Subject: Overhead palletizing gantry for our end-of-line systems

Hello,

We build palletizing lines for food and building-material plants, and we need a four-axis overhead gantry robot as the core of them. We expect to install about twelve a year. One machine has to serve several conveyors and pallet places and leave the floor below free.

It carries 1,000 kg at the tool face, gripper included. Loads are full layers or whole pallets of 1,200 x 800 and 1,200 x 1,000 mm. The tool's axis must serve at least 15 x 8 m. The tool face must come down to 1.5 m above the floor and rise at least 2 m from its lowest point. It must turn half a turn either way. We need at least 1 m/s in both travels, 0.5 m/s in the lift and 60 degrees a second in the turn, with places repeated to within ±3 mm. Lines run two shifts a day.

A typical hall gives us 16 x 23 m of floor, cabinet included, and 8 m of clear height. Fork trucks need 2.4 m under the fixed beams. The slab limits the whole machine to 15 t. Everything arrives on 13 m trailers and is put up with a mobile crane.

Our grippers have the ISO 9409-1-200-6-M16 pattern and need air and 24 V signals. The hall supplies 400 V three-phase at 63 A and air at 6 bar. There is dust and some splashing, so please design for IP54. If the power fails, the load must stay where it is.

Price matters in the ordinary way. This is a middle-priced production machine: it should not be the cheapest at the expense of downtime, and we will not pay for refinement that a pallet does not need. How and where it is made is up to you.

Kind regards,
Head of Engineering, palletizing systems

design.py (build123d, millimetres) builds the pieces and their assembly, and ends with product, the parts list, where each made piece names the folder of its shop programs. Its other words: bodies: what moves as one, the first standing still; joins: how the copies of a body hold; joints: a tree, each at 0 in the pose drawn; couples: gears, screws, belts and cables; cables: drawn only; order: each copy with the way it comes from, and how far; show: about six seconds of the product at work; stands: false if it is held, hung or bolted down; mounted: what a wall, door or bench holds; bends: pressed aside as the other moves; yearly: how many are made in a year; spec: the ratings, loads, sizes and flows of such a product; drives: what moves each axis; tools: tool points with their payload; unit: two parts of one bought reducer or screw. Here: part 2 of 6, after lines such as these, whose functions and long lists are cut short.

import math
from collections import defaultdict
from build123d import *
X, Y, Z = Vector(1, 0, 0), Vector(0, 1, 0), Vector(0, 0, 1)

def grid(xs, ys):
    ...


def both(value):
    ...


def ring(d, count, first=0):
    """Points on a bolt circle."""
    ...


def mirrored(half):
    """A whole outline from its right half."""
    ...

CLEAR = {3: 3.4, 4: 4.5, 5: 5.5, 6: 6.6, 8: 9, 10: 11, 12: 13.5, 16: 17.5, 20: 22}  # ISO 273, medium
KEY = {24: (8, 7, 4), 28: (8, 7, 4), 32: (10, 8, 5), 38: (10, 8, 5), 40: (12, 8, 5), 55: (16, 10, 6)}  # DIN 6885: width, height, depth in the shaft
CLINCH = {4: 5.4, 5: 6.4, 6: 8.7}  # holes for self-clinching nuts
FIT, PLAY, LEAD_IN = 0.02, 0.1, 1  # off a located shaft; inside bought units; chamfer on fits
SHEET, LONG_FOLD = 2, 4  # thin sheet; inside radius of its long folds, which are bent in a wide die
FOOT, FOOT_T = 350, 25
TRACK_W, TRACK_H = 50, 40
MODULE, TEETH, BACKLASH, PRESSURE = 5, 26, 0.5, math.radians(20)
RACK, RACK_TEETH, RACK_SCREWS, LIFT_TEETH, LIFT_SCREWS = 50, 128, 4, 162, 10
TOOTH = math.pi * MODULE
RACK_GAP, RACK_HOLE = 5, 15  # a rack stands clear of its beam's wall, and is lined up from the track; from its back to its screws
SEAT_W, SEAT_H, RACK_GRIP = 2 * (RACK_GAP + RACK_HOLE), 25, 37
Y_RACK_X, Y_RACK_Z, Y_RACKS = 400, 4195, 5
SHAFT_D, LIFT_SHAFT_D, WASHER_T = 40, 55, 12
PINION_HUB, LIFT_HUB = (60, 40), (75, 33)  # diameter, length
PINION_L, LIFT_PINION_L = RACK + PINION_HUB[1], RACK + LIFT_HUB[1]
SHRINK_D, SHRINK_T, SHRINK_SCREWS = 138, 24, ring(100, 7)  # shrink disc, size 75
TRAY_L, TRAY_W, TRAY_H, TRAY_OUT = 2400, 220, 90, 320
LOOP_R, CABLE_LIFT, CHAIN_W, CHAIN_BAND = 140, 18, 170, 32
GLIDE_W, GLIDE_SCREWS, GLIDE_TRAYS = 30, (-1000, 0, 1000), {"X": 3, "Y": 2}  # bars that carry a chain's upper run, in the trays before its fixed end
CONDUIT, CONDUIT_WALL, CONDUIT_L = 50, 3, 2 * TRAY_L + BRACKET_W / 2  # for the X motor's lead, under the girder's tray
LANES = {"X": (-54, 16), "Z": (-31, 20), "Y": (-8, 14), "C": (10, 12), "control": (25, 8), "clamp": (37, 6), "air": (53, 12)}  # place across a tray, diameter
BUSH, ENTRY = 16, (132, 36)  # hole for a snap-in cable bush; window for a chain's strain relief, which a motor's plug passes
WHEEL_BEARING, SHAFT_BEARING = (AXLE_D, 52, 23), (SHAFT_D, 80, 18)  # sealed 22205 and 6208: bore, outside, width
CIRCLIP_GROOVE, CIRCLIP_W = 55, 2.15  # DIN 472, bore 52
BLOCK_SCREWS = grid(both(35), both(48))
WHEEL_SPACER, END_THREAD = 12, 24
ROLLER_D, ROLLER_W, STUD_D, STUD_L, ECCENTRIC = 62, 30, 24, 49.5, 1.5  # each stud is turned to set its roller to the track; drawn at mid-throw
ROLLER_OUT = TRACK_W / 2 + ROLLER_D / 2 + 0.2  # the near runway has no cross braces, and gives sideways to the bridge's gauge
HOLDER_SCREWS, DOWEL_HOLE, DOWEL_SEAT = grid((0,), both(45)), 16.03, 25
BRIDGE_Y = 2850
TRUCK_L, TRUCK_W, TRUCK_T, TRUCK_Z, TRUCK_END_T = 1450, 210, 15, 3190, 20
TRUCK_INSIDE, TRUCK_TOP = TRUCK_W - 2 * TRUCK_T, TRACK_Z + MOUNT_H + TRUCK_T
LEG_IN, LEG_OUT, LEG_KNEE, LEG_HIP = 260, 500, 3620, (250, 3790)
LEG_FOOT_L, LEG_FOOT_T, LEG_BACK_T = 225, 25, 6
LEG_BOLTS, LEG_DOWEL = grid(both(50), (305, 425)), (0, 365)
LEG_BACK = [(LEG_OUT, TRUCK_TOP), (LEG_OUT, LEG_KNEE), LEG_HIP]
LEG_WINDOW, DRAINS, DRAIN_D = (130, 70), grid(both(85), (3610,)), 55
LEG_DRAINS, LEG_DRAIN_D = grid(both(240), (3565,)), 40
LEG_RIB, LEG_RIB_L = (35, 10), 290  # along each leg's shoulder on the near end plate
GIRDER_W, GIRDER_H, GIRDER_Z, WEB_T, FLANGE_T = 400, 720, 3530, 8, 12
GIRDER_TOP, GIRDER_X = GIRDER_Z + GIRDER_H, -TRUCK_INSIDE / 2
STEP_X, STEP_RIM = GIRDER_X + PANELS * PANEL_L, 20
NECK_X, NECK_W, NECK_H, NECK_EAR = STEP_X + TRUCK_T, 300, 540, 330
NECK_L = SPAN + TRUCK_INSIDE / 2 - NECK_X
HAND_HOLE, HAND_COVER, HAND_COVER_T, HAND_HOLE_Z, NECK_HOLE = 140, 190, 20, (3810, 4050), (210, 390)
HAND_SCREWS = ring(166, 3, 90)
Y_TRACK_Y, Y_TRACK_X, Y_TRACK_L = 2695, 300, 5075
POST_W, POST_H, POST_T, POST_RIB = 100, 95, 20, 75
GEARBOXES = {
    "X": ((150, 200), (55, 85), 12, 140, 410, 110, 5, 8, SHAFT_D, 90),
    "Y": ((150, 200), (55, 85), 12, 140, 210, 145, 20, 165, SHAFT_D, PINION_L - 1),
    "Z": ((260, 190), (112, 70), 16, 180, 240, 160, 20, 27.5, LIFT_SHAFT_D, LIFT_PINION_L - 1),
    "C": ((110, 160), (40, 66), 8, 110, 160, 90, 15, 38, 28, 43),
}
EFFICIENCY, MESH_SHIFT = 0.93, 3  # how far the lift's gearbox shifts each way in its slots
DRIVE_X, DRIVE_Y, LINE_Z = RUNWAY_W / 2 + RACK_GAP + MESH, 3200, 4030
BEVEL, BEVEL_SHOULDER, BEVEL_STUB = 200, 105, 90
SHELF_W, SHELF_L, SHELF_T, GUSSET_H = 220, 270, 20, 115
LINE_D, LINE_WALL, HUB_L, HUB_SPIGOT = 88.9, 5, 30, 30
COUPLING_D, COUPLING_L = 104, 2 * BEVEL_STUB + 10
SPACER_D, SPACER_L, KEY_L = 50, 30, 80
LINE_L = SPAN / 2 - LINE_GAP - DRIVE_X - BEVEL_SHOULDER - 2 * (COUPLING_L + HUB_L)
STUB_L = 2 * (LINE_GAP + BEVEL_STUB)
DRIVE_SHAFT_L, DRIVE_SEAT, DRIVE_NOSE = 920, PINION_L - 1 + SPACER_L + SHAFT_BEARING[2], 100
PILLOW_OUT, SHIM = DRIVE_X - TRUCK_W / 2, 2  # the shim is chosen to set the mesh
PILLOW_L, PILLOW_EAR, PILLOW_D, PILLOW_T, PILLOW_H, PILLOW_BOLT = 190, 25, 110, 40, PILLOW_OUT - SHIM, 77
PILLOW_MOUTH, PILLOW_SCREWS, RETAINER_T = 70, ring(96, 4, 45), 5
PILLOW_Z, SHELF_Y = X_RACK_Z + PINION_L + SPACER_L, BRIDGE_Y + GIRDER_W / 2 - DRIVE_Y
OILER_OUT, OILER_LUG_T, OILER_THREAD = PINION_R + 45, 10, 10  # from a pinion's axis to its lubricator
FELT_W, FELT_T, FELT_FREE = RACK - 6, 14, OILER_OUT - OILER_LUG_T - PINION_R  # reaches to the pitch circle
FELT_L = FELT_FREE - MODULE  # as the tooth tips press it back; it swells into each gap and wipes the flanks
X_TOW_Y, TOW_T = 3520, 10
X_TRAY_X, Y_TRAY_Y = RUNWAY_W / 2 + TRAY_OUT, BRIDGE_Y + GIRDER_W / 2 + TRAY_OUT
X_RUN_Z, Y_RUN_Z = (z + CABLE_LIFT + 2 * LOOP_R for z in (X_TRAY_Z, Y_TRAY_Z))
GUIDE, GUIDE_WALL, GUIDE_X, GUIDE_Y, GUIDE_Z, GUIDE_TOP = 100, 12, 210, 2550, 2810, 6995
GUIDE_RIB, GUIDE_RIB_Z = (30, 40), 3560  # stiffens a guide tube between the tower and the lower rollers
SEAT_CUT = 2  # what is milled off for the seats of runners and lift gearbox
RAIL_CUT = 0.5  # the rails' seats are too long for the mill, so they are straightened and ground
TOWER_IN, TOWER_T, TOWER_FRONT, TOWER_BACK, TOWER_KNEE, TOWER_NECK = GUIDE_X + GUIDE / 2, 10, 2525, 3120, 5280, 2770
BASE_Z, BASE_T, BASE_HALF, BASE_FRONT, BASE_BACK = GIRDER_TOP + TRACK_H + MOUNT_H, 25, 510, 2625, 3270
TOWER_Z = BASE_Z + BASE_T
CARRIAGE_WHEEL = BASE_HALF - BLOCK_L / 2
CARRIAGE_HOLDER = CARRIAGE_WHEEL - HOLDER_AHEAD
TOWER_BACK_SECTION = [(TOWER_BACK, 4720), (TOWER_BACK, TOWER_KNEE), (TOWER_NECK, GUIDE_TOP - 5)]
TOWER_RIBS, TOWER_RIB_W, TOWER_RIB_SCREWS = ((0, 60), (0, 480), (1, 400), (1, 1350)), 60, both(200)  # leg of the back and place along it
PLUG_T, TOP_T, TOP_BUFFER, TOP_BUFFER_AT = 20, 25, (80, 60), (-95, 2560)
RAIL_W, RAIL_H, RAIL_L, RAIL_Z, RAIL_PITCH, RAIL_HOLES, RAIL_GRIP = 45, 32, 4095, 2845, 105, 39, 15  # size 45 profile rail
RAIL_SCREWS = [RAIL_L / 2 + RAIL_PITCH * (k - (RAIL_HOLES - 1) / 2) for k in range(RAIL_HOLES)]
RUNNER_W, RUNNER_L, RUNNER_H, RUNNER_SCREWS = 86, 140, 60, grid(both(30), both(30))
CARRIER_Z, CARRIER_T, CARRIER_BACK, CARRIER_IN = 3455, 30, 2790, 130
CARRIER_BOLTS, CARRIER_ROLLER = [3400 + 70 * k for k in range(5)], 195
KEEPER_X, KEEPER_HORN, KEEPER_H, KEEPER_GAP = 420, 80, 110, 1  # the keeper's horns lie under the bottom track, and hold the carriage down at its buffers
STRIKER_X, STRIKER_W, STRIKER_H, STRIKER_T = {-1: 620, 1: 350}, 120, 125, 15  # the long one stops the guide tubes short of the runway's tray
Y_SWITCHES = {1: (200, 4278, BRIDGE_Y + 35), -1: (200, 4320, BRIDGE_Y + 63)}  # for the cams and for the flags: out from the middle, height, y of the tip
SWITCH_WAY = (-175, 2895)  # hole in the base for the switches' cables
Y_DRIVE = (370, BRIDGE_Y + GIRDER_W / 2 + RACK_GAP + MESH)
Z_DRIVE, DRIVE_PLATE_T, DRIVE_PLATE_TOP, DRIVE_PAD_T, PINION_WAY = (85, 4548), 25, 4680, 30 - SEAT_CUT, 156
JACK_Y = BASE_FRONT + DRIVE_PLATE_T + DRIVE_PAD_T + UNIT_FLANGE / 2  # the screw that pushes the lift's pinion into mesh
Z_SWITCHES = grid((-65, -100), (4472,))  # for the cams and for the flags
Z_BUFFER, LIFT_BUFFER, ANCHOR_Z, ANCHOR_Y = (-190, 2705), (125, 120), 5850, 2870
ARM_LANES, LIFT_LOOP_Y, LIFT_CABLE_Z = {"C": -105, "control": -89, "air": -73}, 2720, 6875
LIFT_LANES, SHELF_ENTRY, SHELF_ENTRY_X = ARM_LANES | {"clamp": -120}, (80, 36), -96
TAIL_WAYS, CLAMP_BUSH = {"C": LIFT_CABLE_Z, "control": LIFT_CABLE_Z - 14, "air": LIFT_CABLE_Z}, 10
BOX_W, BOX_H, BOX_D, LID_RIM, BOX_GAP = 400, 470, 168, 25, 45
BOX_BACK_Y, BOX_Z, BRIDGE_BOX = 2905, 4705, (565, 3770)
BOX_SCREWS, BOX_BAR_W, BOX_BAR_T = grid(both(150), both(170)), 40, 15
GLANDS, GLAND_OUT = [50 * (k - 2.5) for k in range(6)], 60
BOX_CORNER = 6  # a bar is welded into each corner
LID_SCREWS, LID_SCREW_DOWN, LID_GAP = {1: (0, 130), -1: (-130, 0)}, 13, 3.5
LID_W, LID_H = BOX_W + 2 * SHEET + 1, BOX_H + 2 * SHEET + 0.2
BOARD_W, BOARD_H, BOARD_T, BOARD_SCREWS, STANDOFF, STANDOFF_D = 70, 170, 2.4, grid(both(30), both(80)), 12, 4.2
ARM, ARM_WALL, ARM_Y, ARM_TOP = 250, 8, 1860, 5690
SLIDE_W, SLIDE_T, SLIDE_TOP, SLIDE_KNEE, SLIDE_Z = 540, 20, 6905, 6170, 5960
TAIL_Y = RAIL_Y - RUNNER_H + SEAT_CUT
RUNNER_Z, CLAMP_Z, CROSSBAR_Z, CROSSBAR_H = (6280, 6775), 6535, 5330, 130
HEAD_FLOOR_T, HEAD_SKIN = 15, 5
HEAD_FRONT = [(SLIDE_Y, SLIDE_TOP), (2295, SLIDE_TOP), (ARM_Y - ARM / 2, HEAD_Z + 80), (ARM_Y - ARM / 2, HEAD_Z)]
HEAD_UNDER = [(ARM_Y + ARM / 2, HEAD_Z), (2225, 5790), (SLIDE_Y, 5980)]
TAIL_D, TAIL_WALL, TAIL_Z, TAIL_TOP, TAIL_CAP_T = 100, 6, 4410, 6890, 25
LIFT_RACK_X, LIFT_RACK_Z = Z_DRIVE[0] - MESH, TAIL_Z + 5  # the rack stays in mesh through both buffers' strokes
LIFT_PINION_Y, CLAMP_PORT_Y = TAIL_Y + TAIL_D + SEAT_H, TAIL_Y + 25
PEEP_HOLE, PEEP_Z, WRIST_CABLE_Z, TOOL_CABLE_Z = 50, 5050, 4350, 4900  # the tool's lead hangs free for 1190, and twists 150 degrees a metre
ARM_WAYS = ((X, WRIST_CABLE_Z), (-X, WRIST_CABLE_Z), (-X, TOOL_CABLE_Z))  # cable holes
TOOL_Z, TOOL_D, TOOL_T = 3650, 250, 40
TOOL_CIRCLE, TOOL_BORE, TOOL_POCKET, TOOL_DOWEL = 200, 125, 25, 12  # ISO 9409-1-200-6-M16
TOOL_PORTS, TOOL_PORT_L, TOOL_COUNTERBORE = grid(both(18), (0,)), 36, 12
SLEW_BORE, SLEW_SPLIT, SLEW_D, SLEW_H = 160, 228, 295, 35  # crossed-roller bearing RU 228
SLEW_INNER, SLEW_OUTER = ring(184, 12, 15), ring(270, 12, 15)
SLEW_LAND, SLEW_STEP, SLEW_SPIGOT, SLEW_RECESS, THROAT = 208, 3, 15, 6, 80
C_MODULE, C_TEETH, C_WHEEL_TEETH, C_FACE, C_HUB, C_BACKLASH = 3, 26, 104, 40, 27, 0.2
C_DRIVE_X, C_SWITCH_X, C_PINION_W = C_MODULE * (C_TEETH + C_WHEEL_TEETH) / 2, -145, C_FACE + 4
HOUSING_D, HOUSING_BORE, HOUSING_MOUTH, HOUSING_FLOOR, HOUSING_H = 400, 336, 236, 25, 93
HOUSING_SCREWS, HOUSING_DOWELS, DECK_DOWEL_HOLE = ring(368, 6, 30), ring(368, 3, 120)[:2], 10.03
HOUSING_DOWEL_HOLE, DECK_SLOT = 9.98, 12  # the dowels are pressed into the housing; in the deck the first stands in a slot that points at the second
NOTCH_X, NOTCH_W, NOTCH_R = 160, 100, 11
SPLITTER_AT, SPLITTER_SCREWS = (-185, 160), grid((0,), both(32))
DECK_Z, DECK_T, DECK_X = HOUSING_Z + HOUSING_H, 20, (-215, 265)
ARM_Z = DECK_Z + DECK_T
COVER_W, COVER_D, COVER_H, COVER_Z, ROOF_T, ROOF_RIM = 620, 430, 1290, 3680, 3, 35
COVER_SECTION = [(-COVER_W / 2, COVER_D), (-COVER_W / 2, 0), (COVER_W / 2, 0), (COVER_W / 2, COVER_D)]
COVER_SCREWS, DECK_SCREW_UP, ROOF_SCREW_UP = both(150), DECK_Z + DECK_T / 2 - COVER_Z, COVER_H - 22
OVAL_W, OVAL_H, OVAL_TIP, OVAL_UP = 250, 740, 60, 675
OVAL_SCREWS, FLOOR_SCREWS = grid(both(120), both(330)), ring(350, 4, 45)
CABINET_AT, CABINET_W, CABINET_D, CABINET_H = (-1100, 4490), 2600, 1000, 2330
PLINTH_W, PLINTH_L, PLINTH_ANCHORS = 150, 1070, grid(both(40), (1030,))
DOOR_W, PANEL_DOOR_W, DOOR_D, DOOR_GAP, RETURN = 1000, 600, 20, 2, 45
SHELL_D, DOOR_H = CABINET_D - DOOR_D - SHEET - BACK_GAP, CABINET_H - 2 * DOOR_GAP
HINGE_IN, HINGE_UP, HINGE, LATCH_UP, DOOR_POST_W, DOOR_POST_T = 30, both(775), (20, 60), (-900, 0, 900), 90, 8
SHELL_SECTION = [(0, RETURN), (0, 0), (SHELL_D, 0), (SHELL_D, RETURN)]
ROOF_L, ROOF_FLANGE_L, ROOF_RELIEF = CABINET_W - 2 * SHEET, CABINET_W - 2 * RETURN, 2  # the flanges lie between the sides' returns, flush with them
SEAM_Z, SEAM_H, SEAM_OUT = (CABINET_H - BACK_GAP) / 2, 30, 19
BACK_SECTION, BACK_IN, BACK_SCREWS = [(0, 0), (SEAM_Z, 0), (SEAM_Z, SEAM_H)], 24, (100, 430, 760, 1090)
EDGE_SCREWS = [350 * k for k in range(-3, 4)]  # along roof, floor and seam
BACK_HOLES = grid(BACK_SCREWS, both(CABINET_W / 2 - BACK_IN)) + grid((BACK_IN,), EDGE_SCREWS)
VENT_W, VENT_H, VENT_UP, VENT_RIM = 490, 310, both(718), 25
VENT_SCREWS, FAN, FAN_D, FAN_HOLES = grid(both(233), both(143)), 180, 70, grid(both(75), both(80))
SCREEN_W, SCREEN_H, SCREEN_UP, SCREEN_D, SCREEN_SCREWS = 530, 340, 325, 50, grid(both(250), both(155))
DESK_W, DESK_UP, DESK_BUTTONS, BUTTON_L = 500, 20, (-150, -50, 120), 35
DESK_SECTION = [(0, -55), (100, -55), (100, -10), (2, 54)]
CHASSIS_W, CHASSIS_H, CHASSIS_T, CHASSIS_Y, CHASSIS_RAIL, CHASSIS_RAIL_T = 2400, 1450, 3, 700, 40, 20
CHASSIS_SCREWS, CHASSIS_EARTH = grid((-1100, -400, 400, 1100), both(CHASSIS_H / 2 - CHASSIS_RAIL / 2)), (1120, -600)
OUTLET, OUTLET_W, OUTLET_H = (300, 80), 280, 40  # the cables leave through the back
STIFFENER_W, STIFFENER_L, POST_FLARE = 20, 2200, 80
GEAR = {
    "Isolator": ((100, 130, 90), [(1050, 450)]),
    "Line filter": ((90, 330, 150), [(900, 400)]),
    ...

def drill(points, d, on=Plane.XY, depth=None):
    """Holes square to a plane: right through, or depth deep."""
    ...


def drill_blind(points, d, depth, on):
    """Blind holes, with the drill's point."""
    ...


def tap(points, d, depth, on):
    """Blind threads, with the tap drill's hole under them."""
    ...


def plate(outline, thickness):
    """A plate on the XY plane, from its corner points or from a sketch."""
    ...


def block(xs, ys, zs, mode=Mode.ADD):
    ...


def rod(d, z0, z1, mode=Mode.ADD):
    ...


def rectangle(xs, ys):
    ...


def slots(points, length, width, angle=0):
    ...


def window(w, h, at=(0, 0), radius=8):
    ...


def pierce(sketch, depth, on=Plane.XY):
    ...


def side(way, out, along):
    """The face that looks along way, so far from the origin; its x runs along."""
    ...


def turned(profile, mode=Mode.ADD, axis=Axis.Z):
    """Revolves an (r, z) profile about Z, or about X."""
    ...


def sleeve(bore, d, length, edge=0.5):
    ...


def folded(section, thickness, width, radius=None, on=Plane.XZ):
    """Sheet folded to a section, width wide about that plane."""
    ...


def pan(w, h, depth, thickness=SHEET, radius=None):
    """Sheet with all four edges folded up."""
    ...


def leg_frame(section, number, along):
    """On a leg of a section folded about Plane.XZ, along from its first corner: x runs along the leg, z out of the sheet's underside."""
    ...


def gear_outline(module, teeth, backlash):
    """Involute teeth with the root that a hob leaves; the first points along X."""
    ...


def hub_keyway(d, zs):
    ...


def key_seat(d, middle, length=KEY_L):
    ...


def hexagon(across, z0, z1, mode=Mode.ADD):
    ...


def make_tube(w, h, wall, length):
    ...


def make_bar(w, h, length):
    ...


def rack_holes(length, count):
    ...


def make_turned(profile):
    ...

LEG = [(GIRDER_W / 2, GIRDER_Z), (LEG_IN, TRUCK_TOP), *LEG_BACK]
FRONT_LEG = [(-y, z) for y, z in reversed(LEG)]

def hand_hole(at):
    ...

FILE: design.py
def make_near_end_plate():
    head = [(LEG_HIP[0], 4030), (350, 4220), (350, GIRDER_TOP), (60, GIRDER_TOP), (30, GIRDER_TOP + 80), (-30, GIRDER_TOP + 80), (-60, GIRDER_TOP),
            (-GIRDER_W / 2, GIRDER_TOP), (-GIRDER_W / 2, LEG_HIP[1] + 35)]
    with BuildPart() as end:
        plate(LEG + head + FRONT_LEG, TRUCK_T)
        drill([(0, GIRDER_TOP + 35)], 36)  # lifting eye
        drill(DRAINS, DRAIN_D)
        drill(LEG_DRAINS, LEG_DRAIN_D)
        for z in HAND_HOLE_Z:
            hand_hole((0, z))
    return end.part


def make_far_end_plate():
    top = GIRDER_Z + NECK_H + 10
    with BuildPart() as end:
        plate(LEG + [(LEG_HIP[0], top), (-NECK_EAR, top), (-NECK_EAR, LEG_HIP[1] - 50)] + FRONT_LEG[1:], TRUCK_T)
        drill([(50 - NECK_EAR, top - 50)], 36)  # lifting eye
    return end.part


def make_step_plate():
    with BuildPart() as step:
        plate(rectangle((-GIRDER_W / 2 - STEP_RIM, GIRDER_W / 2), (GIRDER_Z, GIRDER_TOP + 2 * STEP_RIM)), TRUCK_T)
        drill([((GIRDER_W - NECK_W) / 2, GIRDER_Z + NECK_H / 2)], 180)
    return step.part


def make_neck_web():
    with BuildPart() as web:
        plate(rectangle((0, NECK_L), (0, NECK_H)), WEB_T)
    return web.part


def make_neck_front():
    with BuildPart() as web:
        add(make_neck_web())
        hand_hole(NECK_HOLE)
    return web.part


def make_neck_flange():
    with BuildPart() as flange:
        plate(rectangle((0, NECK_L), both(NECK_W / 2 - WEB_T)), FLANGE_T)
    return flange.part


def make_leg_plate(root=GIRDER_W / 2):
    with BuildPart() as leg:
        plate(([(root, GIRDER_Z)] if root < GIRDER_W / 2 else []) + LEG + [(root, LEG_HIP[1])], TRUCK_T)
    return leg.part


def make_neck_leg_plate():
    return make_leg_plate(NECK_W - GIRDER_W / 2)


def make_leg_back():
    with BuildPart() as back:
        folded(LEG_BACK, LEG_BACK_T, TRUCK_INSIDE)
        pierce(slots([(0, 0)], *LEG_WINDOW), -2 * LEG_BACK_T, leg_frame(LEG_BACK, 1, LEG_WINDOW[0]))
    return back.part


def make_leg_rib():
    return make_bar(*LEG_RIB, LEG_RIB_L)


def make_leg_foot():
    """Drilled after welding; the dowel's hole is reamed through the truck's top once the bridge is square and to gauge."""
    with BuildPart() as foot:
        plate(rectangle(both(TRUCK_INSIDE / 2), (LEG_IN, LEG_IN + LEG_FOOT_L)), LEG_FOOT_T)
        drill(LEG_BOLTS, 20)
        drill([LEG_DOWEL], DOWEL_HOLE)
    return foot.part


def make_girder_track():
    return make_bar(TRACK_W, TRACK_H, Y_TRACK_L)


def make_buffer_post():
    with BuildPart() as post:
        plate(rectangle(both(POST_W / 2), (0, POST_H)), POST_T)
        with Locations((0, POST_H)):
            rod(POST_W, 0, POST_T)
        drill([(0, POST_H)], 16)
    return post.part


def make_buffer_rib():
    with BuildPart() as rib:
        plate([(0, 0), (POST_RIB, 0), (POST_RIB, 25), (25, POST_H + 40), (0, POST_H + 40)], POST_T)
    return rib.part


HAND_COVER_PROFILE = [(8, -6), (HAND_HOLE / 2, -6, LEAD_IN), (HAND_HOLE / 2, 0), (HAND_COVER / 2, 0), (HAND_COVER / 2, HAND_COVER_T, 3), (8, HAND_COVER_T)]


def make_hand_hole_cover():
    with BuildPart() as cover:
        turned(HAND_COVER_PROFILE)
        drill(HAND_SCREWS, CLEAR[8])
    return cover.part


# ================================================================ Bridge drive
def gearbox_screws(axis):
    return grid(both(GEARBOXES[axis][1][0]), both(GEARBOXES[axis][1][1]))


def make_drive_shelf():
    with BuildPart() as shelf:
        plate(rectangle(both(SHELF_W / 2), (SHELF_Y, SHELF_Y + SHELF_L)), SHELF_T)
        drill([(0, 0)], 70)
        drill(gearbox_screws("X"), CLEAR[12])
    return shelf.part


def make_shelf_gusset():
    with BuildPart() as gusset:
        plate([(0, 0), (0, -GUSSET_H), (20, -GUSSET_H), (SHELF_L - 20, -15), (SHELF_L - 20, 0)], TOWER_T)
    return gusset.part


def make_pillow_pad():
    with BuildPart() as pad:
        add(make_bar(-SHELF_Y - PILLOW_OUT, 50, PILLOW_L))
        tap([(0, PILLOW_L / 2 + u) for u in both(PILLOW_BOLT)], 12, END_THREAD, side(X, (-SHELF_Y - PILLOW_OUT) / 2, Y))
    return pad.part


def make_pillow_shim():
    with BuildPart() as shim:
        plate(rectangle(both(PILLOW_L / 2), both(PILLOW_T / 2)), SHIM)
        drill(grid(both(PILLOW_BOLT), (0,)), CLEAR[12])
    return shim.part


def pillow_outline():
    with BuildSketch() as outline:
        Circle(PILLOW_D / 2)
        Rectangle(PILLOW_D, PILLOW_H, align=(Align.CENTER, Align.MAX))
        with Locations((0, -PILLOW_H)):
            Rectangle(PILLOW_L, PILLOW_EAR, align=(Align.CENTER, Align.MIN))
        fillet([v for v in outline.vertices() if abs(v.Y - PILLOW_EAR + PILLOW_H) < 0.1 and abs(v.X) < PILLOW_BOLT], 11)
    return outline.sketch


def make_pillow_block():
    with BuildPart() as pillow:
        extrude(pillow_outline(), amount=-PILLOW_T)
        drill([(0, 0)], PILLOW_MOUTH)
        drill([(0, 0)], SHAFT_BEARING[1], depth=SHAFT_BEARING[2])
        chamfer([e for e in pillow.edges().filter_by(GeomType.CIRCLE).group_by(Axis.Z)[-1] if e.radius == SHAFT_BEARING[1] / 2], LEAD_IN)
        tap(PILLOW_SCREWS, 6, 15, Plane.XY)
        drill([(u, -PILLOW_T / 2) for u in both(PILLOW_BOLT)], CLEAR[12], Plane.XZ)
    return pillow.part


def make_bearing_retainer():
    with BuildPart() as retainer:
        rod(PILLOW_D + 4, 0, RETAINER_T)
        drill([(0, 0)], PILLOW_MOUTH)
        drill(PILLOW_SCREWS, CLEAR[6])
    return retainer.part


SEAT_R = (SHAFT_D - FIT) / 2
DRIVE_SHAFT = [(0, 0), (SEAT_R, 0, LEAD_IN), (SEAT_R, DRIVE_SEAT), (SPACER_D / 2, DRIVE_SEAT), (SPACER_D / 2, DRIVE_SHAFT_L - DRIVE_NOSE),
               (SEAT_R, DRIVE_SHAFT_L - DRIVE_NOSE), (SEAT_R, DRIVE_SHAFT_L, LEAD_IN), (0, DRIVE_SHAFT_L)]
DRIVE_KEYS = (PINION_L / 2, DRIVE_SHAFT_L - DRIVE_NOSE / 2)
STUB = [(0, 0), (SEAT_R, 0, LEAD_IN), (SEAT_R, STUB_L, LEAD_IN), (0, STUB_L)]
STUB_KEYS = (BEVEL_STUB / 2, STUB_L - BEVEL_STUB / 2)
SHAFT_SPACER = sleeve(SHAFT_D + 0.2, SPACER_D, SPACER_L)
HUB_R = LINE_D / 2 - LINE_WALL - 0.1
HUB = [(0, -BEVEL_STUB), (SEAT_R, -BEVEL_STUB, LEAD_IN), (SEAT_R, 0), (LINE_D / 2, 0, 2), (LINE_D / 2, HUB_L), (HUB_R, HUB_L), (HUB_R, HUB_L + HUB_SPIGOT, LEAD_IN),
       (0, HUB_L + HUB_SPIGOT)]


def make_pinion_shaft():
    with BuildPart() as shaft:
        turned(DRIVE_SHAFT)
        for middle in DRIVE_KEYS:
            key_seat(SHAFT_D, middle)
        tap([(0, 0)], 12, END_THREAD, side(-Z, 0, X))
    return shaft.part


def make_centre_shaft():
    with BuildPart() as shaft:
        turned(STUB)
        for middle in STUB_KEYS:
            key_seat(SHAFT_D, middle)
    return shaft.part


def make_shaft_spacer():
    return make_turned(SHAFT_SPACER)


def make_line_tube():
    with BuildPart() as tube:
        rod(LINE_D, 0, LINE_L)
        drill([(0, 0)], LINE_D - 2 * LINE_WALL)
    return tube.part


def make_line_hub():
    """Its stub is plain, so that the two pinions are brought into step before the coupling is clamped on it."""
    return make_turned(HUB)


def pinion_blank(module, teeth, bore, width, hub_d=0, hub=0):
    boss = [(hub_d / 2, width, 2), (hub_d / 2, width + hub, 1)] if hub else []
    return [(bore / 2, 0, LEAD_IN), (module * (teeth / 2 + 1), 0), (module * (teeth / 2 + 1), width), *boss, (bore / 2, width + hub, LEAD_IN)]


def make_gear(module, teeth, bore, width, backlash, hub_d=0, hub=0):
    with BuildPart() as pinion:
        plate(gear_outline(module, teeth, backlash), width)
        if hub:
            turned([(0, width), (hub_d / 2 + 2, width), (hub_d / 2, width + 2), (hub_d / 2, width + hub, 1), (0, width + hub)])
        drill([(0, 0)], bore)
        chamfer([e for e in pinion.edges().filter_by(GeomType.CIRCLE) if abs(e.radius - bore / 2) < 0.01], LEAD_IN)
        hub_keyway(bore, (0, width + hub))
    return pinion.part


def make_pinion():
    """Its hub takes a key of twice the shaft's diameter."""
    return make_gear(MODULE, TEETH, SHAFT_D, RACK, BACKLASH, *PINION_HUB)


def make_lift_pinion():
    """A shrink disc on its hub carries the torque; the key backs it up."""
    return make_gear(MODULE, TEETH, LIFT_SHAFT_D, RACK, BACKLASH, *LIFT_HUB)


# ================================================================ Carriage
def make_guide_tube(hand):
    """Both rails' seats are ground in one plane once the tower is welded. The left rail is set to a straightedge, the right one from its runners."""
    with BuildPart() as tube:
        add(make_tube(GUIDE, GUIDE, GUIDE_WALL, GUIDE_TOP - GUIDE_Z))
        block(both(GUIDE / 2), (-GUIDE / 2, RAIL_CUT - GUIDE / 2), (0, GUIDE_TOP - GUIDE_Z), Mode.SUBTRACT)
        drill([(0, RAIL_Z - GUIDE_Z + z) for z in RAIL_SCREWS], 12, side(-Y, GUIDE / 2, X), GUIDE_WALL + 1)
        drill([(0, z - GUIDE_Z) for z in CARRIER_BOLTS], 16, side(X * hand, GUIDE / 2, Y * hand), GUIDE_WALL + 1)
    return tube.part


def make_left_guide_tube():
    return make_guide_tube(-1)


def make_right_guide_tube():
    return make_guide_tube(1)


def make_guide_rib():
    return make_bar(*GUIDE_RIB, BASE_Z - GUIDE_RIB_Z)


def make_tube_plug():
    """The upper ones take the eye bolts by which the carriage is lifted on."""
    inside = GUIDE - 2 * GUIDE_WALL
    with BuildPart() as plug:
        plate(window(inside, inside, radius=GUIDE_WALL), PLUG_T)
        drill([(0, 0)], 20)
    return plug.part


def carriage_screws():
    along = [(CARRIAGE_WHEEL + u, v) for u, v in BLOCK_SCREWS] + [(CARRIAGE_HOLDER + u, v) for u, v in HOLDER_SCREWS]
    return [(way * u, Y_TRACK_Y + v) for u, v in along for way in both(1)]


def make_tower_base():
    heel, (front, back) = TOWER_IN + 2 * TOWER_T, (BRIDGE_Y + v for v in both(STRIKER_W / 2))
    with BuildPart() as base:
        plate([(-BASE_HALF, BASE_FRONT), (BASE_HALF, BASE_FRONT), (BASE_HALF, BASE_BACK), (-TOWER_IN / 2, BASE_BACK), (-heel, TOWER_BACK + 10),
               (-BASE_HALF, back), (-STRIKER_X[-1], back), (-STRIKER_X[-1], front), (-BASE_HALF, front)], BASE_T)
        drill(carriage_screws(), CLEAR[12])
        drill([Y_DRIVE], GEARBOXES["Y"][5] + 2)  # the gearbox shifts to set the mesh
        drill([(Y_DRIVE[0] + u, Y_DRIVE[1] + v) for u, v in gearbox_screws("Y")], 12)
        drill(grid(both(CARRIAGE_HOLDER), (Y_TRACK_Y,)), DOWEL_HOLE)
        drill([SWITCH_WAY], 40)
        drill([Z_BUFFER], 16)
    return base.part


def make_tower_side():
    with BuildPart() as cheek:
        plate([(TOWER_FRONT, TOWER_Z), (TOWER_BACK, TOWER_Z), (TOWER_BACK, TOWER_KNEE), (TOWER_NECK, GUIDE_TOP), (TOWER_FRONT, GUIDE_TOP)], TOWER_T)
        drill([(JACK_Y, Z_DRIVE[1])], 12)
        pierce(slots([(BOX_BACK_Y - GLAND_OUT, BOX_Z)], 310, 40, 90), TOWER_T)  # cable way
    return cheek.part


def make_drive_plate():
    left, step, low = Z_SWITCHES[1][0] - 25, Z_DRIVE[0] - GEARBOXES["Z"][0][0] / 2 - 5, Z_SWITCHES[1][1] + 22
    with BuildPart() as wall:
        plate([(left, TOWER_Z), (TOWER_IN, TOWER_Z), (TOWER_IN, DRIVE_PLATE_TOP), (step, DRIVE_PLATE_TOP), (step, low), (left, low)], DRIVE_PLATE_T)
        drill([Z_DRIVE], PINION_WAY)
        drill(Z_SWITCHES, 18)
    return wall.part


def pilot_slot():
    """Bears the gearbox's pilot up and down, and lets it slide toward the rack."""
    width = GEARBOXES["Z"][5] + FIT
    return slots([(0, 0)], width + 2 * MESH_SHIFT, width)


def make_drive_pad():
    w, h = GEARBOXES["Z"][0]
    with BuildPart() as pad:
        plate(rectangle(both(w / 2), both(h / 2)), DRIVE_PAD_T)
        pierce(pilot_slot(), DRIVE_PAD_T)
        drill(gearbox_screws("Z"), 16)
    return pad.part


def make_lift_oiler_lug():
    with BuildPart() as lug:
        plate(rectangle(both(25), (-25, BASE_FRONT - LIFT_PINION_Y - RACK / 2)), OILER_LUG_T)
        drill([(0, 0)], OILER_THREAD)
    return lug.part


def make_tower_rib():
    with BuildPart() as rib:
        plate(rectangle(both(TOWER_RIB_W / 2), both(TOWER_IN)), TOWER_T)
        drill(grid((0,), TOWER_RIB_SCREWS), 6)
    return rib.part


def make_cable_shelf():
    with BuildPart() as shelf:
        plate(rectangle(both(TOWER_IN), (ANCHOR_Y - 70, ANCHOR_Y + 32)), TOWER_T)
        pierce(window(*SHELF_ENTRY, (SHELF_ENTRY_X, ANCHOR_Y)), TOWER_T)
    return shelf.part


def make_tower_back():
    with BuildPart() as back:
        folded(TOWER_BACK_SECTION, SHEET, 2 * TOWER_IN - 2)
        for number, along in TOWER_RIBS:
            drill(grid((0,), TOWER_RIB_SCREWS), CLEAR[6], leg_frame(TOWER_BACK_SECTION, number, along), 2 * SHEET)
    return back.part


def make_tower_top():
    with BuildPart() as top:
        plate(rectangle(both(TOWER_IN + TOWER_T), (GUIDE_Y - GUIDE / 2, TOWER_NECK)), TOP_T)
        drill(grid(both(GUIDE_X), (GUIDE_Y,)), CLEAR[20])
        drill([TOP_BUFFER_AT], 12)
        pierce(window(RACK + 25, RACK + SEAT_H + 20, (LIFT_RACK_X + (RACK - RACK_GAP) / 2, LIFT_PINION_Y + (RACK - SEAT_H) / 2)), TOP_T)  # for the rack in an overrun
    return top.part


def make_striker():
    with BuildPart() as striker:
        plate(rectangle(both(STRIKER_W / 2), (BASE_Z - STRIKER_H, BASE_Z)), STRIKER_T)
    return striker.part


def make_striker_gusset(way=1):
    (x, z, _), end = Y_SWITCHES[way], STRIKER_X[way] - STRIKER_T
    with BuildPart() as gusset:
        plate([(end, BASE_Z), (x - 70, BASE_Z), (x - 22, z - 20), (x + 22, z - 20), (end, BASE_Z - STRIKER_H)], TOWER_T)
        drill([(x, z)], 18)
    return gusset.part


def make_long_striker_gusset():
    return make_striker_gusset(-1)


def make_carriage_tow_arm():
    front, back, oiler = Y_DRIVE[1] - 25, Y_TRAY_Y + TRAY_W / 2, Y_RACK_Z + RACK / 2
    with BuildPart() as arm:
        plate([(front, BASE_Z), (front, Y_RACK_Z), (DRIVE_Y + 65, Y_RACK_Z - 50), (DRIVE_Y + 65, Y_RUN_Z - 25), (back, Y_RUN_Z - 25), (back, Y_RUN_Z + 60),
               (BASE_BACK, BASE_Z)], TOW_T)
        drill([(Y_DRIVE[1], oiler)], OILER_THREAD)
        pierce(window(*ENTRY, (Y_TRAY_Y, Y_RUN_Z)), TOW_T)
    return arm.part


def make_carrier_cheek():
    top, low, bar = CARRIER_Z + CARRIER_T, CARRIER_Z - KEEPER_H, Y_TRACK_Y - CARRIER_T / 2
    with BuildPart() as cheek:
        plate([(TOWER_FRONT - 5, low), (bar, low), (bar, CARRIER_Z), (CARRIER_BACK, CARRIER_Z), (CARRIER_BACK, top), (Y_TRACK_Y - 55, top),
               (GUIDE_Y + GUIDE / 2, CARRIER_BOLTS[-1] + 30), (TOWER_FRONT - 5, CARRIER_BOLTS[-1] + 30)], TOWER_T)
        drill(grid((GUIDE_Y,), CARRIER_BOLTS), CLEAR[16])
    return cheek.part


def make_carrier_pad():
    with BuildPart() as pad:
        plate(rectangle(both((TOWER_IN - CARRIER_IN) / 2), both(90)), CARRIER_T)
        drill(grid((0,), both(ROLLER_OUT)), STUD_D + FIT)
    return pad.part


def make_keeper_bar():
    low, horn, root = CARRIER_Z - KEEPER_H, GIRDER_Z - TRACK_H - KEEPER_GAP, KEEPER_X - KEEPER_HORN
    with BuildPart() as bar:
        plate(mirrored([(root - 50, low), (KEEPER_X, CARRIER_Z - 20), (KEEPER_X, horn), (root, horn), (root - 30, CARRIER_Z)]), CARRIER_T)
    return bar.part


# ================================================================ Junction boxes
def make_box_bar():
    with BuildPart() as bar:
        plate(rectangle((-BOX_W / 2, BOX_W / 2 + BOX_GAP), both(BOX_BAR_W / 2)), BOX_BAR_T)
        drill([(u, 0) for u, _ in BOX_SCREWS[::2]], 8)
    return bar.part


def make_junction_box():
    with BuildPart() as box:
        pan(BOX_W, BOX_H, BOX_D)
        drill(BOX_SCREWS, CLEAR[8])
        drill(BOARD_SCREWS, STANDOFF_D)
        drill(grid(GLANDS, (GLAND_OUT,)), 16.4, side(X, BOX_W / 2, Y), 2 * SHEET)
        for way, places in LID_SCREWS.items():
            drill(grid(places, (way * (LID_SCREW_DOWN - BOX_D),)), CLINCH[4], side(Y * way, BOX_H / 2, X), 2 * SHEET)
    return box.part


def make_box_corner():
    return make_bar(BOX_CORNER, BOX_CORNER, BOX_D - 2 * SHEET)


def make_box_lid():
    with BuildPart() as lid:
        pan(LID_W, LID_H, LID_RIM + LID_GAP + SHEET)
        for way, places in LID_SCREWS.items():
            drill(grid(places, (way * (LID_SCREW_DOWN + LID_GAP + SHEET),)), CLEAR[4], side(-Y * way, LID_H / 2, X), 2 * SHEET)
    return lid.part


def make_sensor_board():
    with BuildPart() as board:
        plate(rectangle(both(BOARD_W / 2), both(BOARD_H / 2)), BOARD_T)
        drill(BOARD_SCREWS, 3.2)
    return board.part


# ================================================================ Arm
def runner_screws(heights):
    return [(x + u, z + v) for x in both(GUIDE_X) for z in heights for u, v in RUNNER_SCREWS]


RUNNER_SEATS = (RUNNER_W / 2 - GUIDE_X, GUIDE_X - RUNNER_W / 2 - 1)  # the left runners lie against their shoulder, the right ones find their place


def runner_seats(ys):
    """Milled into the plate's underside after the arm is welded, all in one plane."""
    block((-SLIDE_W / 2, RUNNER_SEATS[0]), ys, (0, SEAT_CUT), Mode.SUBTRACT)
    block((RUNNER_SEATS[1], SLIDE_W / 2), ys, (0, SEAT_CUT), Mode.SUBTRACT)


def make_slide_plate():
    with BuildPart() as slide:
        plate(mirrored([(ARM / 2 + 10, SLIDE_Z), (SLIDE_W / 2, SLIDE_KNEE), (SLIDE_W / 2, SLIDE_TOP)]), SLIDE_T)
        runner_seats((SLIDE_Z, SLIDE_TOP))
        drill(runner_screws((*RUNNER_Z, CLAMP_Z)), CLEAR[10])
        pierce(slots([(LIFT_LANES["control"], LIFT_CABLE_Z - 7)], 60, 38), SLIDE_T)  # cable way
    return slide.part


def make_crossbar():
    with BuildPart() as bar:
        plate(rectangle(both(SLIDE_W / 2), both(CROSSBAR_H / 2)), SLIDE_T)
        runner_seats(both(CROSSBAR_H / 2))
        drill(runner_screws((0,)), CLEAR[10])
    return bar.part


def make_tail():
    with BuildPart() as tail:
        add(make_tube(ARM, TAIL_D, TAIL_WALL, TAIL_TOP - TAIL_Z))
        drill([(x, TAIL_WAYS[name] - TAIL_Z) for name, x in ARM_LANES.items()], BUSH, Plane.XZ)  # cable holes
        drill([(CLAMP_PORT_Y - TAIL_Y - TAIL_D / 2, CLAMP_Z - TAIL_Z)], CLAMP_BUSH, Plane.YZ)
    return tail.part

def make_tail_cap():
    """Closes the tail and meets both buffers; its neck passes between the rack and the left guide tube."""
    rack, tube, tower = LIFT_RACK_X - 10, GUIDE / 2 - GUIDE_X + 5, GUIDE_Y + GUIDE / 2 + 10
    inner, outer, end = Z_DRIVE[0] - GEARBOXES["Z"][0][0] / 2 - 13, Z_BUFFER[0] - 55, LIFT_LOOP_Y + 35
    with BuildPart() as cap:
        plate([(-ARM / 2, TAIL_Y), (ARM / 2, TAIL_Y), (ARM / 2, TAIL_Y + TAIL_D), (rack, TAIL_Y + TAIL_D), (rack, tower - 5), (inner, tower + 10), (inner, end),
               (outer, end), (outer, tower), (tube, tower), (tube, TAIL_Y + TAIL_D / 2)], TAIL_CAP_T)
    return cap.part


def make_head_side():
    with BuildPart() as cheek:
        plate(HEAD_FRONT + HEAD_UNDER, ARM_WALL)
    return cheek.part


def make_head_front():
    with BuildPart() as skin:
        folded(HEAD_FRONT, HEAD_SKIN, ARM - 2 * ARM_WALL)
    return skin.part


def make_head_underside():
    with BuildPart() as skin:
        folded(HEAD_UNDER, HEAD_SKIN, ARM - 2 * ARM_WALL)
    return skin.part


def make_head_floor():
    with BuildPart() as floor:
        plate(rectangle(both(ARM / 2), both(ARM / 2)), HEAD_FLOOR_T)
        drill([(0, 0)], 160)
    return floor.part


def make_arm_tube():
    with BuildPart() as tube:
        add(make_tube(ARM, ARM, ARM_WALL, ARM_TOP - ARM_Z))
        drill([(0, PEEP_Z - ARM_Z)], PEEP_HOLE, side(-X, ARM / 2, -Y), 2 * ARM_WALL)
        for way, z in ARM_WAYS:
            drill([(0, z - ARM_Z)], BUSH, side(way, ARM / 2, Z.cross(way)), 2 * ARM_WALL)
    return tube.part


# ================================================================ Wrist
def deck_slot(stock=0):
    return slots(HOUSING_DOWELS[:1], DECK_SLOT - 2 * stock, DECK_DOWEL_HOLE - 2 * stock, 90)


def make_wrist_deck():
    half = COVER_D / 2 - SHEET
    with BuildPart() as deck:
        plate(rectangle(DECK_X, both(half)), DECK_T)
        drill([(0, 0)], THROAT)
        drill([(C_DRIVE_X, 0)], GEARBOXES["C"][5] + FIT)
        drill([(C_DRIVE_X + u, v) for u, v in gearbox_screws("C")], 8)
        drill(HOUSING_SCREWS, CLEAR[12])
        drill(HOUSING_DOWELS[1:], DECK_DOWEL_HOLE)
        pierce(deck_slot(), DECK_T)
        drill([(C_SWITCH_X, 0)], 18)
        drill([(SPLITTER_AT[0] + u, SPLITTER_AT[1] + v) for u, v in SPLITTER_SCREWS], 5)
        for way in both(1):
            tap(grid(COVER_SCREWS, (DECK_T / 2,)), 5, 12, side(Y * way, half, -X * way))
    return deck.part


SLEW_SEAT = SLEW_D + 0.1
HOUSING = [(SLEW_SEAT / 2, 0, LEAD_IN), (HOUSING_D / 2, 0, 2), (HOUSING_D / 2, HOUSING_H, 1), (HOUSING_BORE / 2, HOUSING_H, 1), (HOUSING_BORE / 2, HOUSING_FLOOR),
           (HOUSING_MOUTH / 2, HOUSING_FLOOR), (HOUSING_MOUTH / 2, SLEW_RECESS), (SLEW_SEAT / 2, SLEW_RECESS)]
SPIGOT_R, C_TIP_R = (SLEW_BORE - FIT) / 2, C_MODULE * (C_WHEEL_TEETH / 2 + 1)
WRIST_WHEEL = [(THROAT / 2, -SLEW_SPIGOT, 2), (SPIGOT_R, -SLEW_SPIGOT, LEAD_IN), (SPIGOT_R, 0), (SLEW_LAND / 2, 0), (SLEW_LAND / 2, C_HUB), (C_TIP_R, C_HUB),
               (C_TIP_R, C_HUB + C_FACE), (THROAT / 2, C_HUB + C_FACE, 2)]
TOOL_LAND = TOOL_T + SLEW_STEP
TOOL_FLANGE = [(0, TOOL_POCKET), (TOOL_BORE / 2, TOOL_POCKET), (TOOL_BORE / 2, 0, LEAD_IN), (TOOL_D / 2, 0, 2), (TOOL_D / 2, TOOL_T, 1), (SLEW_LAND / 2, TOOL_T),
               (SLEW_LAND / 2, TOOL_LAND), (SPIGOT_R, TOOL_LAND), (SPIGOT_R, TOOL_LAND + SLEW_SPIGOT, LEAD_IN), (0, TOOL_LAND + SLEW_SPIGOT)]


def make_wrist_housing():
    top = Plane.XY.offset(HOUSING_H)
    with BuildPart() as housing:
        turned(HOUSING)
        pierce(window(NOTCH_W, NOTCH_W, (NOTCH_X + NOTCH_W / 2, 0), NOTCH_R), HOUSING_H)
        drill(SLEW_OUTER, 10)
        tap(HOUSING_SCREWS, 12, END_THREAD, top)
        drill_blind(HOUSING_DOWELS, HOUSING_DOWEL_HOLE, 20, top)
        tap(FLOOR_SCREWS, 6, 12, side(-Z, 0, X))
    return housing.part


def make_wrist_wheel():
    with BuildPart() as wheel:
        turned(WRIST_WHEEL)
        tap(SLEW_INNER, 10, 20, side(-Z, 0, X))
        tap([(C_SWITCH_X, 0)], 10, 20, Plane.XY.offset(C_HUB + C_FACE))
        gaps = Face(Wire.make_circle(C_TIP_R + 5), [gear_outline(C_MODULE, C_WHEEL_TEETH, C_BACKLASH).outer_wire()])
        pierce(gaps, C_FACE + 2, Plane.XY.offset(C_HUB - 1))
    return wheel.part


def make_wrist_pinion():
    return make_gear(C_MODULE, C_TEETH, GEARBOXES["C"][8], C_PINION_W, C_BACKLASH)


def make_tool_flange():
    face = side(-Z, 0, X)
    with BuildPart() as flange:
        turned(TOOL_FLANGE)
        drill(SLEW_INNER, CLEAR[10])
        drill(SLEW_INNER, 18, face, TOOL_COUNTERBORE)
        tap(ring(TOOL_CIRCLE, 6, 30), 16, 26, face)
        drill([(TOOL_CIRCLE / 2, 0)], TOOL_DOWEL, face, 16)
        drill(TOOL_PORTS, 16)
    return flange.part


def make_cover_roof():
    with BuildPart() as roof:
        pan(COVER_W - 2 * SHEET, COVER_D - 2 * SHEET, ROOF_RIM, ROOF_T)
        pierce(window(ARM + 0.4, ARM + 0.4, radius=2 * ARM_WALL), ROOF_T)
        for across in (Plane.XZ, Plane.YZ):
            drill(grid(COVER_SCREWS, (COVER_H - ROOF_SCREW_UP,)), CLINCH[5], across)
    return roof.part


def make_cover_floor():
    """Keeps fingers off the wrist's gears, and their grease off the load."""
    with BuildPart() as floor:
        plate(rectangle(both(COVER_W / 2 - SHEET - 1), both(COVER_D / 2 - SHEET - 1)), SHEET)
        drill([(0, 0)], SLEW_D + 2)
        drill(FLOOR_SCREWS, CLEAR[6])
    return floor.part


def oval():
    """Four arcs that blend."""
    a, b = OVAL_W / 2, OVAL_H / 2 - OVAL_TIP
    flank = (a * a + b * b - OVAL_TIP ** 2) / (2 * (a - OVAL_TIP))
    x, y = OVAL_TIP * (flank - a) / (flank - OVAL_TIP), b + OVAL_TIP * b / (flank - OVAL_TIP)
    points = [(x, -y), (a, 0), (x, y), (0, OVAL_H / 2), (-x, y), (-a, 0), (-x, -y), (0, -OVAL_H / 2), (x, -y)]
    return Face(Wire([Edge.make_three_point_arc(*points[k:k + 3]) for k in (0, 2, 4, 6)]))


def make_wrist_cover():
    """Lies on its front, y up from its middle."""
    deck, roof, centre = (up - COVER_H / 2 for up in (DECK_SCREW_UP, ROOF_SCREW_UP, OVAL_UP))
    with BuildPart() as cover:
        folded(COVER_SECTION, SHEET, COVER_H)
        pierce(Pos(0, centre) * oval(), SHEET)
        drill([(u, centre + v) for u, v in OVAL_SCREWS] + grid(COVER_SCREWS, (deck, roof)), CLEAR[5])
        drill([(roof, COVER_D / 2 + u) for u in COVER_SCREWS], CLEAR[5], Plane.YZ)
    return cover.part


def make_cover_back():
    with BuildPart() as back:
        plate(rectangle(both(COVER_W / 2 - SHEET - 0.2), (0, COVER_H)), SHEET)
        drill(grid(COVER_SCREWS, (DECK_SCREW_UP, ROOF_SCREW_UP)), CLEAR[5])
    return back.part


def make_oval_grille():
    with BuildPart() as grille:
        plate(window(OVAL_W + 40, OVAL_H + 40), ROOF_T)
        pierce(slots(grid((0,), range(-240, 241, 30)), 150, 5), ROOF_T)
        drill(OVAL_SCREWS, CLINCH[5])
    return grille.part


# ================================================================ Cabinet
def make_plinth_bar():
    with BuildPart() as bar:
        plate(rectangle(both(PLINTH_W / 2), (0, PLINTH_L)), FOOT_T)
        drill(PLINTH_ANCHORS, CLEAR[20])
    return bar.part


def make_cabinet_side():
    with BuildPart() as wall:
        folded(SHELL_SECTION, SHEET, CABINET_H, LONG_FOLD)
        drill(grid(HINGE_UP, (HINGE_IN,)), CLEAR[6], Plane.YZ, 2 * SHEET)
        drill([(way * (CABINET_H / 2 - z), BACK_IN) for z in BACK_SCREWS for way in both(1)], CLINCH[4], Plane.YZ.offset(SHELL_D), 2 * SHEET)
    return wall.part


def roof_flat():
    """What lies between the bends, with an ear at each end that fills a side's channel."""
    ear = (ROOF_L - ROOF_FLANGE_L) / 2 - ROOF_RELIEF
    with BuildSketch() as flat:
        with Locations((SHELL_D / 2, 0)):
            Rectangle(SHELL_D - 2 * (SHEET + LONG_FOLD), ROOF_L)
            with Locations(*grid((0,), both((ROOF_L - ear) / 2))):
                RectangleRounded(SHELL_D - 2 * SHEET, ear, LONG_FOLD)
    return flat.sketch


def make_cabinet_roof():
    """Roof and floor, welded to the sides all round; the seam shuts the bends' reliefs."""
    with BuildPart() as roof:
        folded(SHELL_SECTION, SHEET, ROOF_FLANGE_L, LONG_FOLD)
        plate(roof_flat(), SHEET)
        drill(grid(EDGE_SCREWS, (BACK_IN,)), CLINCH[4], Plane.YZ.offset(SHELL_D), 2 * SHEET)
    return roof.part


def make_door_post():
    """Stands flush between the flanges of roof and floor; its ends flare for a longer seam."""
    half, end = DOOR_POST_W / 2, CABINET_H / 2 - RETURN
    flare = [(half, end - POST_FLARE - 10), (half + POST_FLARE, end - 10), (half + POST_FLARE, end)]
    with BuildPart() as post:
        plate(mirrored([(x, -y) for x, y in reversed(flare)] + flare), DOOR_POST_T)
        drill(grid(both(HINGE_IN), HINGE_UP), CLEAR[6])
        drill(grid(both(HINGE_IN), LATCH_UP), 8)
    return post.part


def make_cabinet_back():
    """Half of the back; the halves are screwed together by a standing seam."""
    with BuildPart() as back:
        folded(BACK_SECTION, SHEET, CABINET_W)
        drill(BACK_HOLES, CLEAR[4])
        drill(grid(EDGE_SCREWS, (SEAM_OUT,)), CLEAR[4], Plane.YZ.offset(SEAM_Z), 2 * SHEET)
    return back.part


def make_outlet_back():
    with BuildPart() as back:
        add(make_cabinet_back())
        pierce(window(OUTLET_H, OUTLET_W, (OUTLET[1], OUTLET[0] - CABINET_W / 2)), SHEET)
    return back.part


def make_chassis_rail():
    with BuildPart() as rail:
        add(make_bar(CHASSIS_RAIL, CHASSIS_RAIL_T, CABINET_W - 2 * SHEET))
        drill([(x + CABINET_W / 2 - SHEET, 0) for x, _ in CHASSIS_SCREWS[::2]], 8, side(Y, 0, Z))
    return rail.part


def gear_screws(name):
    (w, h, _), _ = GEAR[name]
    return grid(both(w / 2 + 10), (0,)) if w > h else grid((0,), both(h / 2 + 10))


GEAR_SCREWS = [(x + u, y + v) for name, (_, places) in GEAR.items() for x, y in places for u, v in gear_screws(name)]


def make_chassis():
    with BuildPart() as chassis:
        plate(rectangle(both(CHASSIS_W / 2), both(CHASSIS_H / 2)), CHASSIS_T)
        drill(CHASSIS_SCREWS, CLEAR[8])
        drill([CHASSIS_EARTH], CLINCH[6])
        drill(GEAR_SCREWS, CLINCH[5])
    return chassis.part


def make_vent_door():
    with BuildPart() as door:
        pan(DOOR_W - 2 * DOOR_GAP, DOOR_H, DOOR_D, radius=LONG_FOLD)
        for up in VENT_UP:
            pierce(window(VENT_W - 2 * VENT_RIM, VENT_H - 2 * VENT_RIM, (0, up)), SHEET)
            drill([(u, up + v) for u, v in VENT_SCREWS], CLINCH[4])
        drill(grid((DOOR_W / 2 - HINGE_IN,), LATCH_UP), CLEAR[8])
    return door.part


def make_panel_door():
    """Seen from inside: y is down."""
    with BuildPart() as door:
        pan(PANEL_DOOR_W - 2 * DOOR_GAP, DOOR_H, DOOR_D, radius=LONG_FOLD)
        pierce(window(SCREEN_W - 60, SCREEN_H - 60, (0, -SCREEN_UP)), SHEET)
        drill([(u, v - SCREEN_UP) for u, v in SCREEN_SCREWS], CLEAR[5])
        pierce(window(400, 50, (0, -DESK_UP)), SHEET)  # way to the buttons
        drill(grid((PANEL_DOOR_W / 2 - HINGE_IN,), LATCH_UP), CLEAR[8])
    return door.part


def make_door_stiffener():
    """Keeps a door's free edge straight against its seal, and is what the latches draw on to the post."""
    with BuildPart() as bar:
        add(make_bar(STIFFENER_W, DOOR_D - SHEET, STIFFENER_L))
        drill([(STIFFENER_L / 2 + up, 0) for up in LATCH_UP], CLEAR[8], side(Y, 0, Z))
    return bar.part


def make_vent_grille():
    with BuildPart() as grille:
        plate(window(VENT_W, VENT_H), SHEET)
        pierce(slots(grid((-150, 0, 150), range(-110, 111, 20)), 130, 8), SHEET)
        drill(VENT_SCREWS + FAN_HOLES, CLEAR[4])
    return grille.part


DESK_FACE = leg_frame(DESK_SECTION, 2, 55)


def make_desk():
    with BuildPart() as desk:
        folded(DESK_SECTION, SHEET, DESK_W)
        drill(grid((0,), DESK_BUTTONS), 22.4, DESK_FACE, 2 * SHEET)  # IEC 60947-5-1, 22 mm
    return desk.part


def make_desk_end():
    with BuildPart() as end:
        plate(DESK_SECTION + [(0, DESK_SECTION[-1][1])], SHEET)
    return end.part


# ================================================================ Bought parts, to their catalogue sizes
def shank(d, length):
    turned([(0, -length), (d / 2, -length, min(0.6, 0.12 * d)), (d / 2, 0), (0, 0)])


def make_bolt(d, length):
    across, high = {12: (18, 7.5), 16: (24, 10), 20: (30, 12.5)}[d]
    with BuildPart() as bolt:
        hexagon(across, 0, high)
        shank(d, length)
    return bolt.part


def make_cap_screw(d, length):
    head, key = {5: (8.5, 4), 6: (10, 5), 8: (13, 6), 10: (16, 8), 12: (18, 10), 16: (24, 14)}[d]
    with BuildPart() as screw:
        rod(head, 0, d)
        hexagon(key, 0.45 * d, d, Mode.SUBTRACT)
        shank(d, length)
    return screw.part


def make_button_screw(d, length):
    head, high, key = {3: (5.7, 1.65, 2), 4: (7.6, 2.2, 2.5), 5: (9.5, 2.75, 3), 6: (10.5, 3.3, 4), 8: (14, 4.4, 5)}[d]
    with BuildPart() as screw:
        turned([(0, 0), (head / 2, 0), (head / 2, 0.15 * high), (0.45 * head, 0.4 * high), (0.24 * head, high), (0, high)])
        hexagon(key, 0.4 * high, high, Mode.SUBTRACT)
        shank(d, length)
    return screw.part


def make_nut(d, across, high):
    with BuildPart() as nut:
        hexagon(across, 0, high)
        drill([(0, 0)], d)
    return nut.part


def make_lock_nut():
    with BuildPart() as nut:
        hexagon(30, 0, 18)
        turned([(0, 18), (14.1, 18), (14.1, 24, 2), (0, 24)])
        drill([(0, 0)], 20)
    return nut.part


def make_clinch_nut(d, body, high):
    return make_turned([(d / 2, -0.9), (CLINCH[d] / 2, -0.9), (CLINCH[d] / 2, 0), (body / 2, 0), (body / 2, high), (d / 2, high)])


def make_dowel(d, length):
    return make_turned([(0, 0), (d / 2, 0, d / 10), (d / 2, length, d / 10), (0, length)])


def make_anchor():
    with BuildPart() as anchor:
        rod(37, 0, 3)
        hexagon(30, 3, 21)
        rod(20, -FOOT_T, 30)
    return anchor.part


def make_key():
    with BuildPart() as key:
        plate(slots([(0, 0)], KEY_L - 0.1, KEY[SHAFT_D][0] - FIT), KEY[SHAFT_D][1])
    return key.part


def make_buffer(d, length, stud, stud_l):
    with BuildPart() as buffer:
        turned([(0, 0), (d / 2, 0), (d / 2, length, min(d, length) / 8), (0, length)])
        shank(stud, stud_l)
    return buffer.part


def make_rack(teeth=RACK_TEETH, screws=RACK_SCREWS, dowels=()):
    """Starts and ends in the middle of a gap, so that lengths butt in pitch."""
    slope, root, length = math.tan(PRESSURE), RACK - 2.25 * MODULE, teeth * TOOTH
    at_root, at_tip = TOOTH / 4 + 1.25 * MODULE * slope, TOOTH / 4 - MODULE * slope
    flanks = [(TOOTH * (k + 0.5) + u, v) for k in range(teeth) for u, v in ((-at_root, root), (-at_tip, RACK), (at_tip, RACK), (at_root, root))]
    holes = grid(rack_holes(length, screws), (RACK_HOLE,))
    with BuildPart() as rack:
        plate([(0, 0), (length, 0), (length, root), *reversed(flanks), (0, root)], RACK)
        drill(holes, CLEAR[12])
        drill(holes, 20, Plane.XY.offset(RACK), RACK - RACK_GRIP)
        if dowels:
            drill(grid(dowels, (RACK_HOLE,)), 12)
    return rack.part


def make_bearing_ring(sizes, outer):
    bore, d, width = sizes
    race, rim = (bore + d) / 4, bore / 2 + (d - bore) / 7
    gap = 0.02 * outer
    track = [(rim + gap, width), (rim + gap, 0.75 * width + gap), (race + gap, 0.75 * width + gap), (race + gap, 0.25 * width - gap), (rim + gap, 0.25 * width - gap), (rim + gap, 0)]
    edge = d / 2 if outer else bore / 2
    return make_turned([(edge, 0, 0.5), (edge, width, 0.5), *track])


def make_circlip():
    with BuildPart() as clip:
        rod(CIRCLIP_GROOVE, 0, 2)
        drill([(0, 0)], 46)
        block((0, CIRCLIP_GROOVE), both(6), (0, 2), Mode.SUBTRACT)
    return clip.part


def make_guide_roller():
    with BuildPart() as roller:
        rod(38, 0, 1)
        with Locations((ECCENTRIC, 0)):
            rod(ROLLER_D, 1, ROLLER_W)
        chamfer([e for e in roller.edges().filter_by(GeomType.CIRCLE) if abs(e.radius - ROLLER_D / 2) < 0.01], 1)
        hexagon(14, ROLLER_W - 10, ROLLER_W, Mode.SUBTRACT)
        shank(STUD_D, STUD_L)
    return roller.part


def make_coupling():
    """Two clamping hubs with a pack of steel discs between them; the first hub has a keyway too."""
    r, hub, flange = COUPLING_D / 2, 42, BEVEL_STUB - 15
    half = [(SHAFT_D / 2, 0, LEAD_IN), (SPACER_D / 2, 0), (SPACER_D / 2, 3), (hub, 3, 2), (hub, flange), (r, flange, 1), (r, BEVEL_STUB), (r - 4, BEVEL_STUB)]
    with BuildPart() as coupling:
        turned(half + [(x, COUPLING_L - z, *edge) for x, z, *edge in reversed(half)])
        hub_keyway(SHAFT_D, (0, BEVEL_STUB))
        for z in (22, 55, COUPLING_L - 55, COUPLING_L - 22):
            drill([(-31, z)], 18, side(-Y, hub, X), hub - 12)  # the clamping screws' heads lie in these
    return coupling.part


def make_shrink_disc():
    with BuildPart() as disc:
        turned(sleeve(LIFT_HUB[0], SHRINK_D, SHRINK_T, 1))
        with Locations(*SHRINK_SCREWS):
            rod(14, SHRINK_T, SHRINK_T + 5)
    return disc.part


def make_oiler_felt():
    with BuildPart() as felt:
        block(both(FELT_W / 2), both(FELT_T / 2), (-FELT_L, 0))
        drill([(0, 0)], OILER_THREAD, depth=16)
    return felt.part


def make_glide_bar():
    with BuildPart() as bar:
        block(both(GLIDE_W / 2), both(TRAY_L / 2 - 1), (0, CHAIN_BAND))
        chamfer(bar.edges().filter_by(Axis.X).group_by(Axis.Z)[-1], 3)
        drill(grid((0,), GLIDE_SCREWS), 6, side(-Z, 0, X), 16)
    return bar.part


def make_conduit_bush():
    with BuildPart() as bush:
        plate(window(CONDUIT, CONDUIT, radius=2 * CONDUIT_WALL), 4)
        extrude(window(CONDUIT - 2 * CONDUIT_WALL, CONDUIT - 2 * CONDUIT_WALL, radius=CONDUIT_WALL), amount=-15)
        drill([(0, 0)], LANES["X"][1] + 1)
    return bush.part
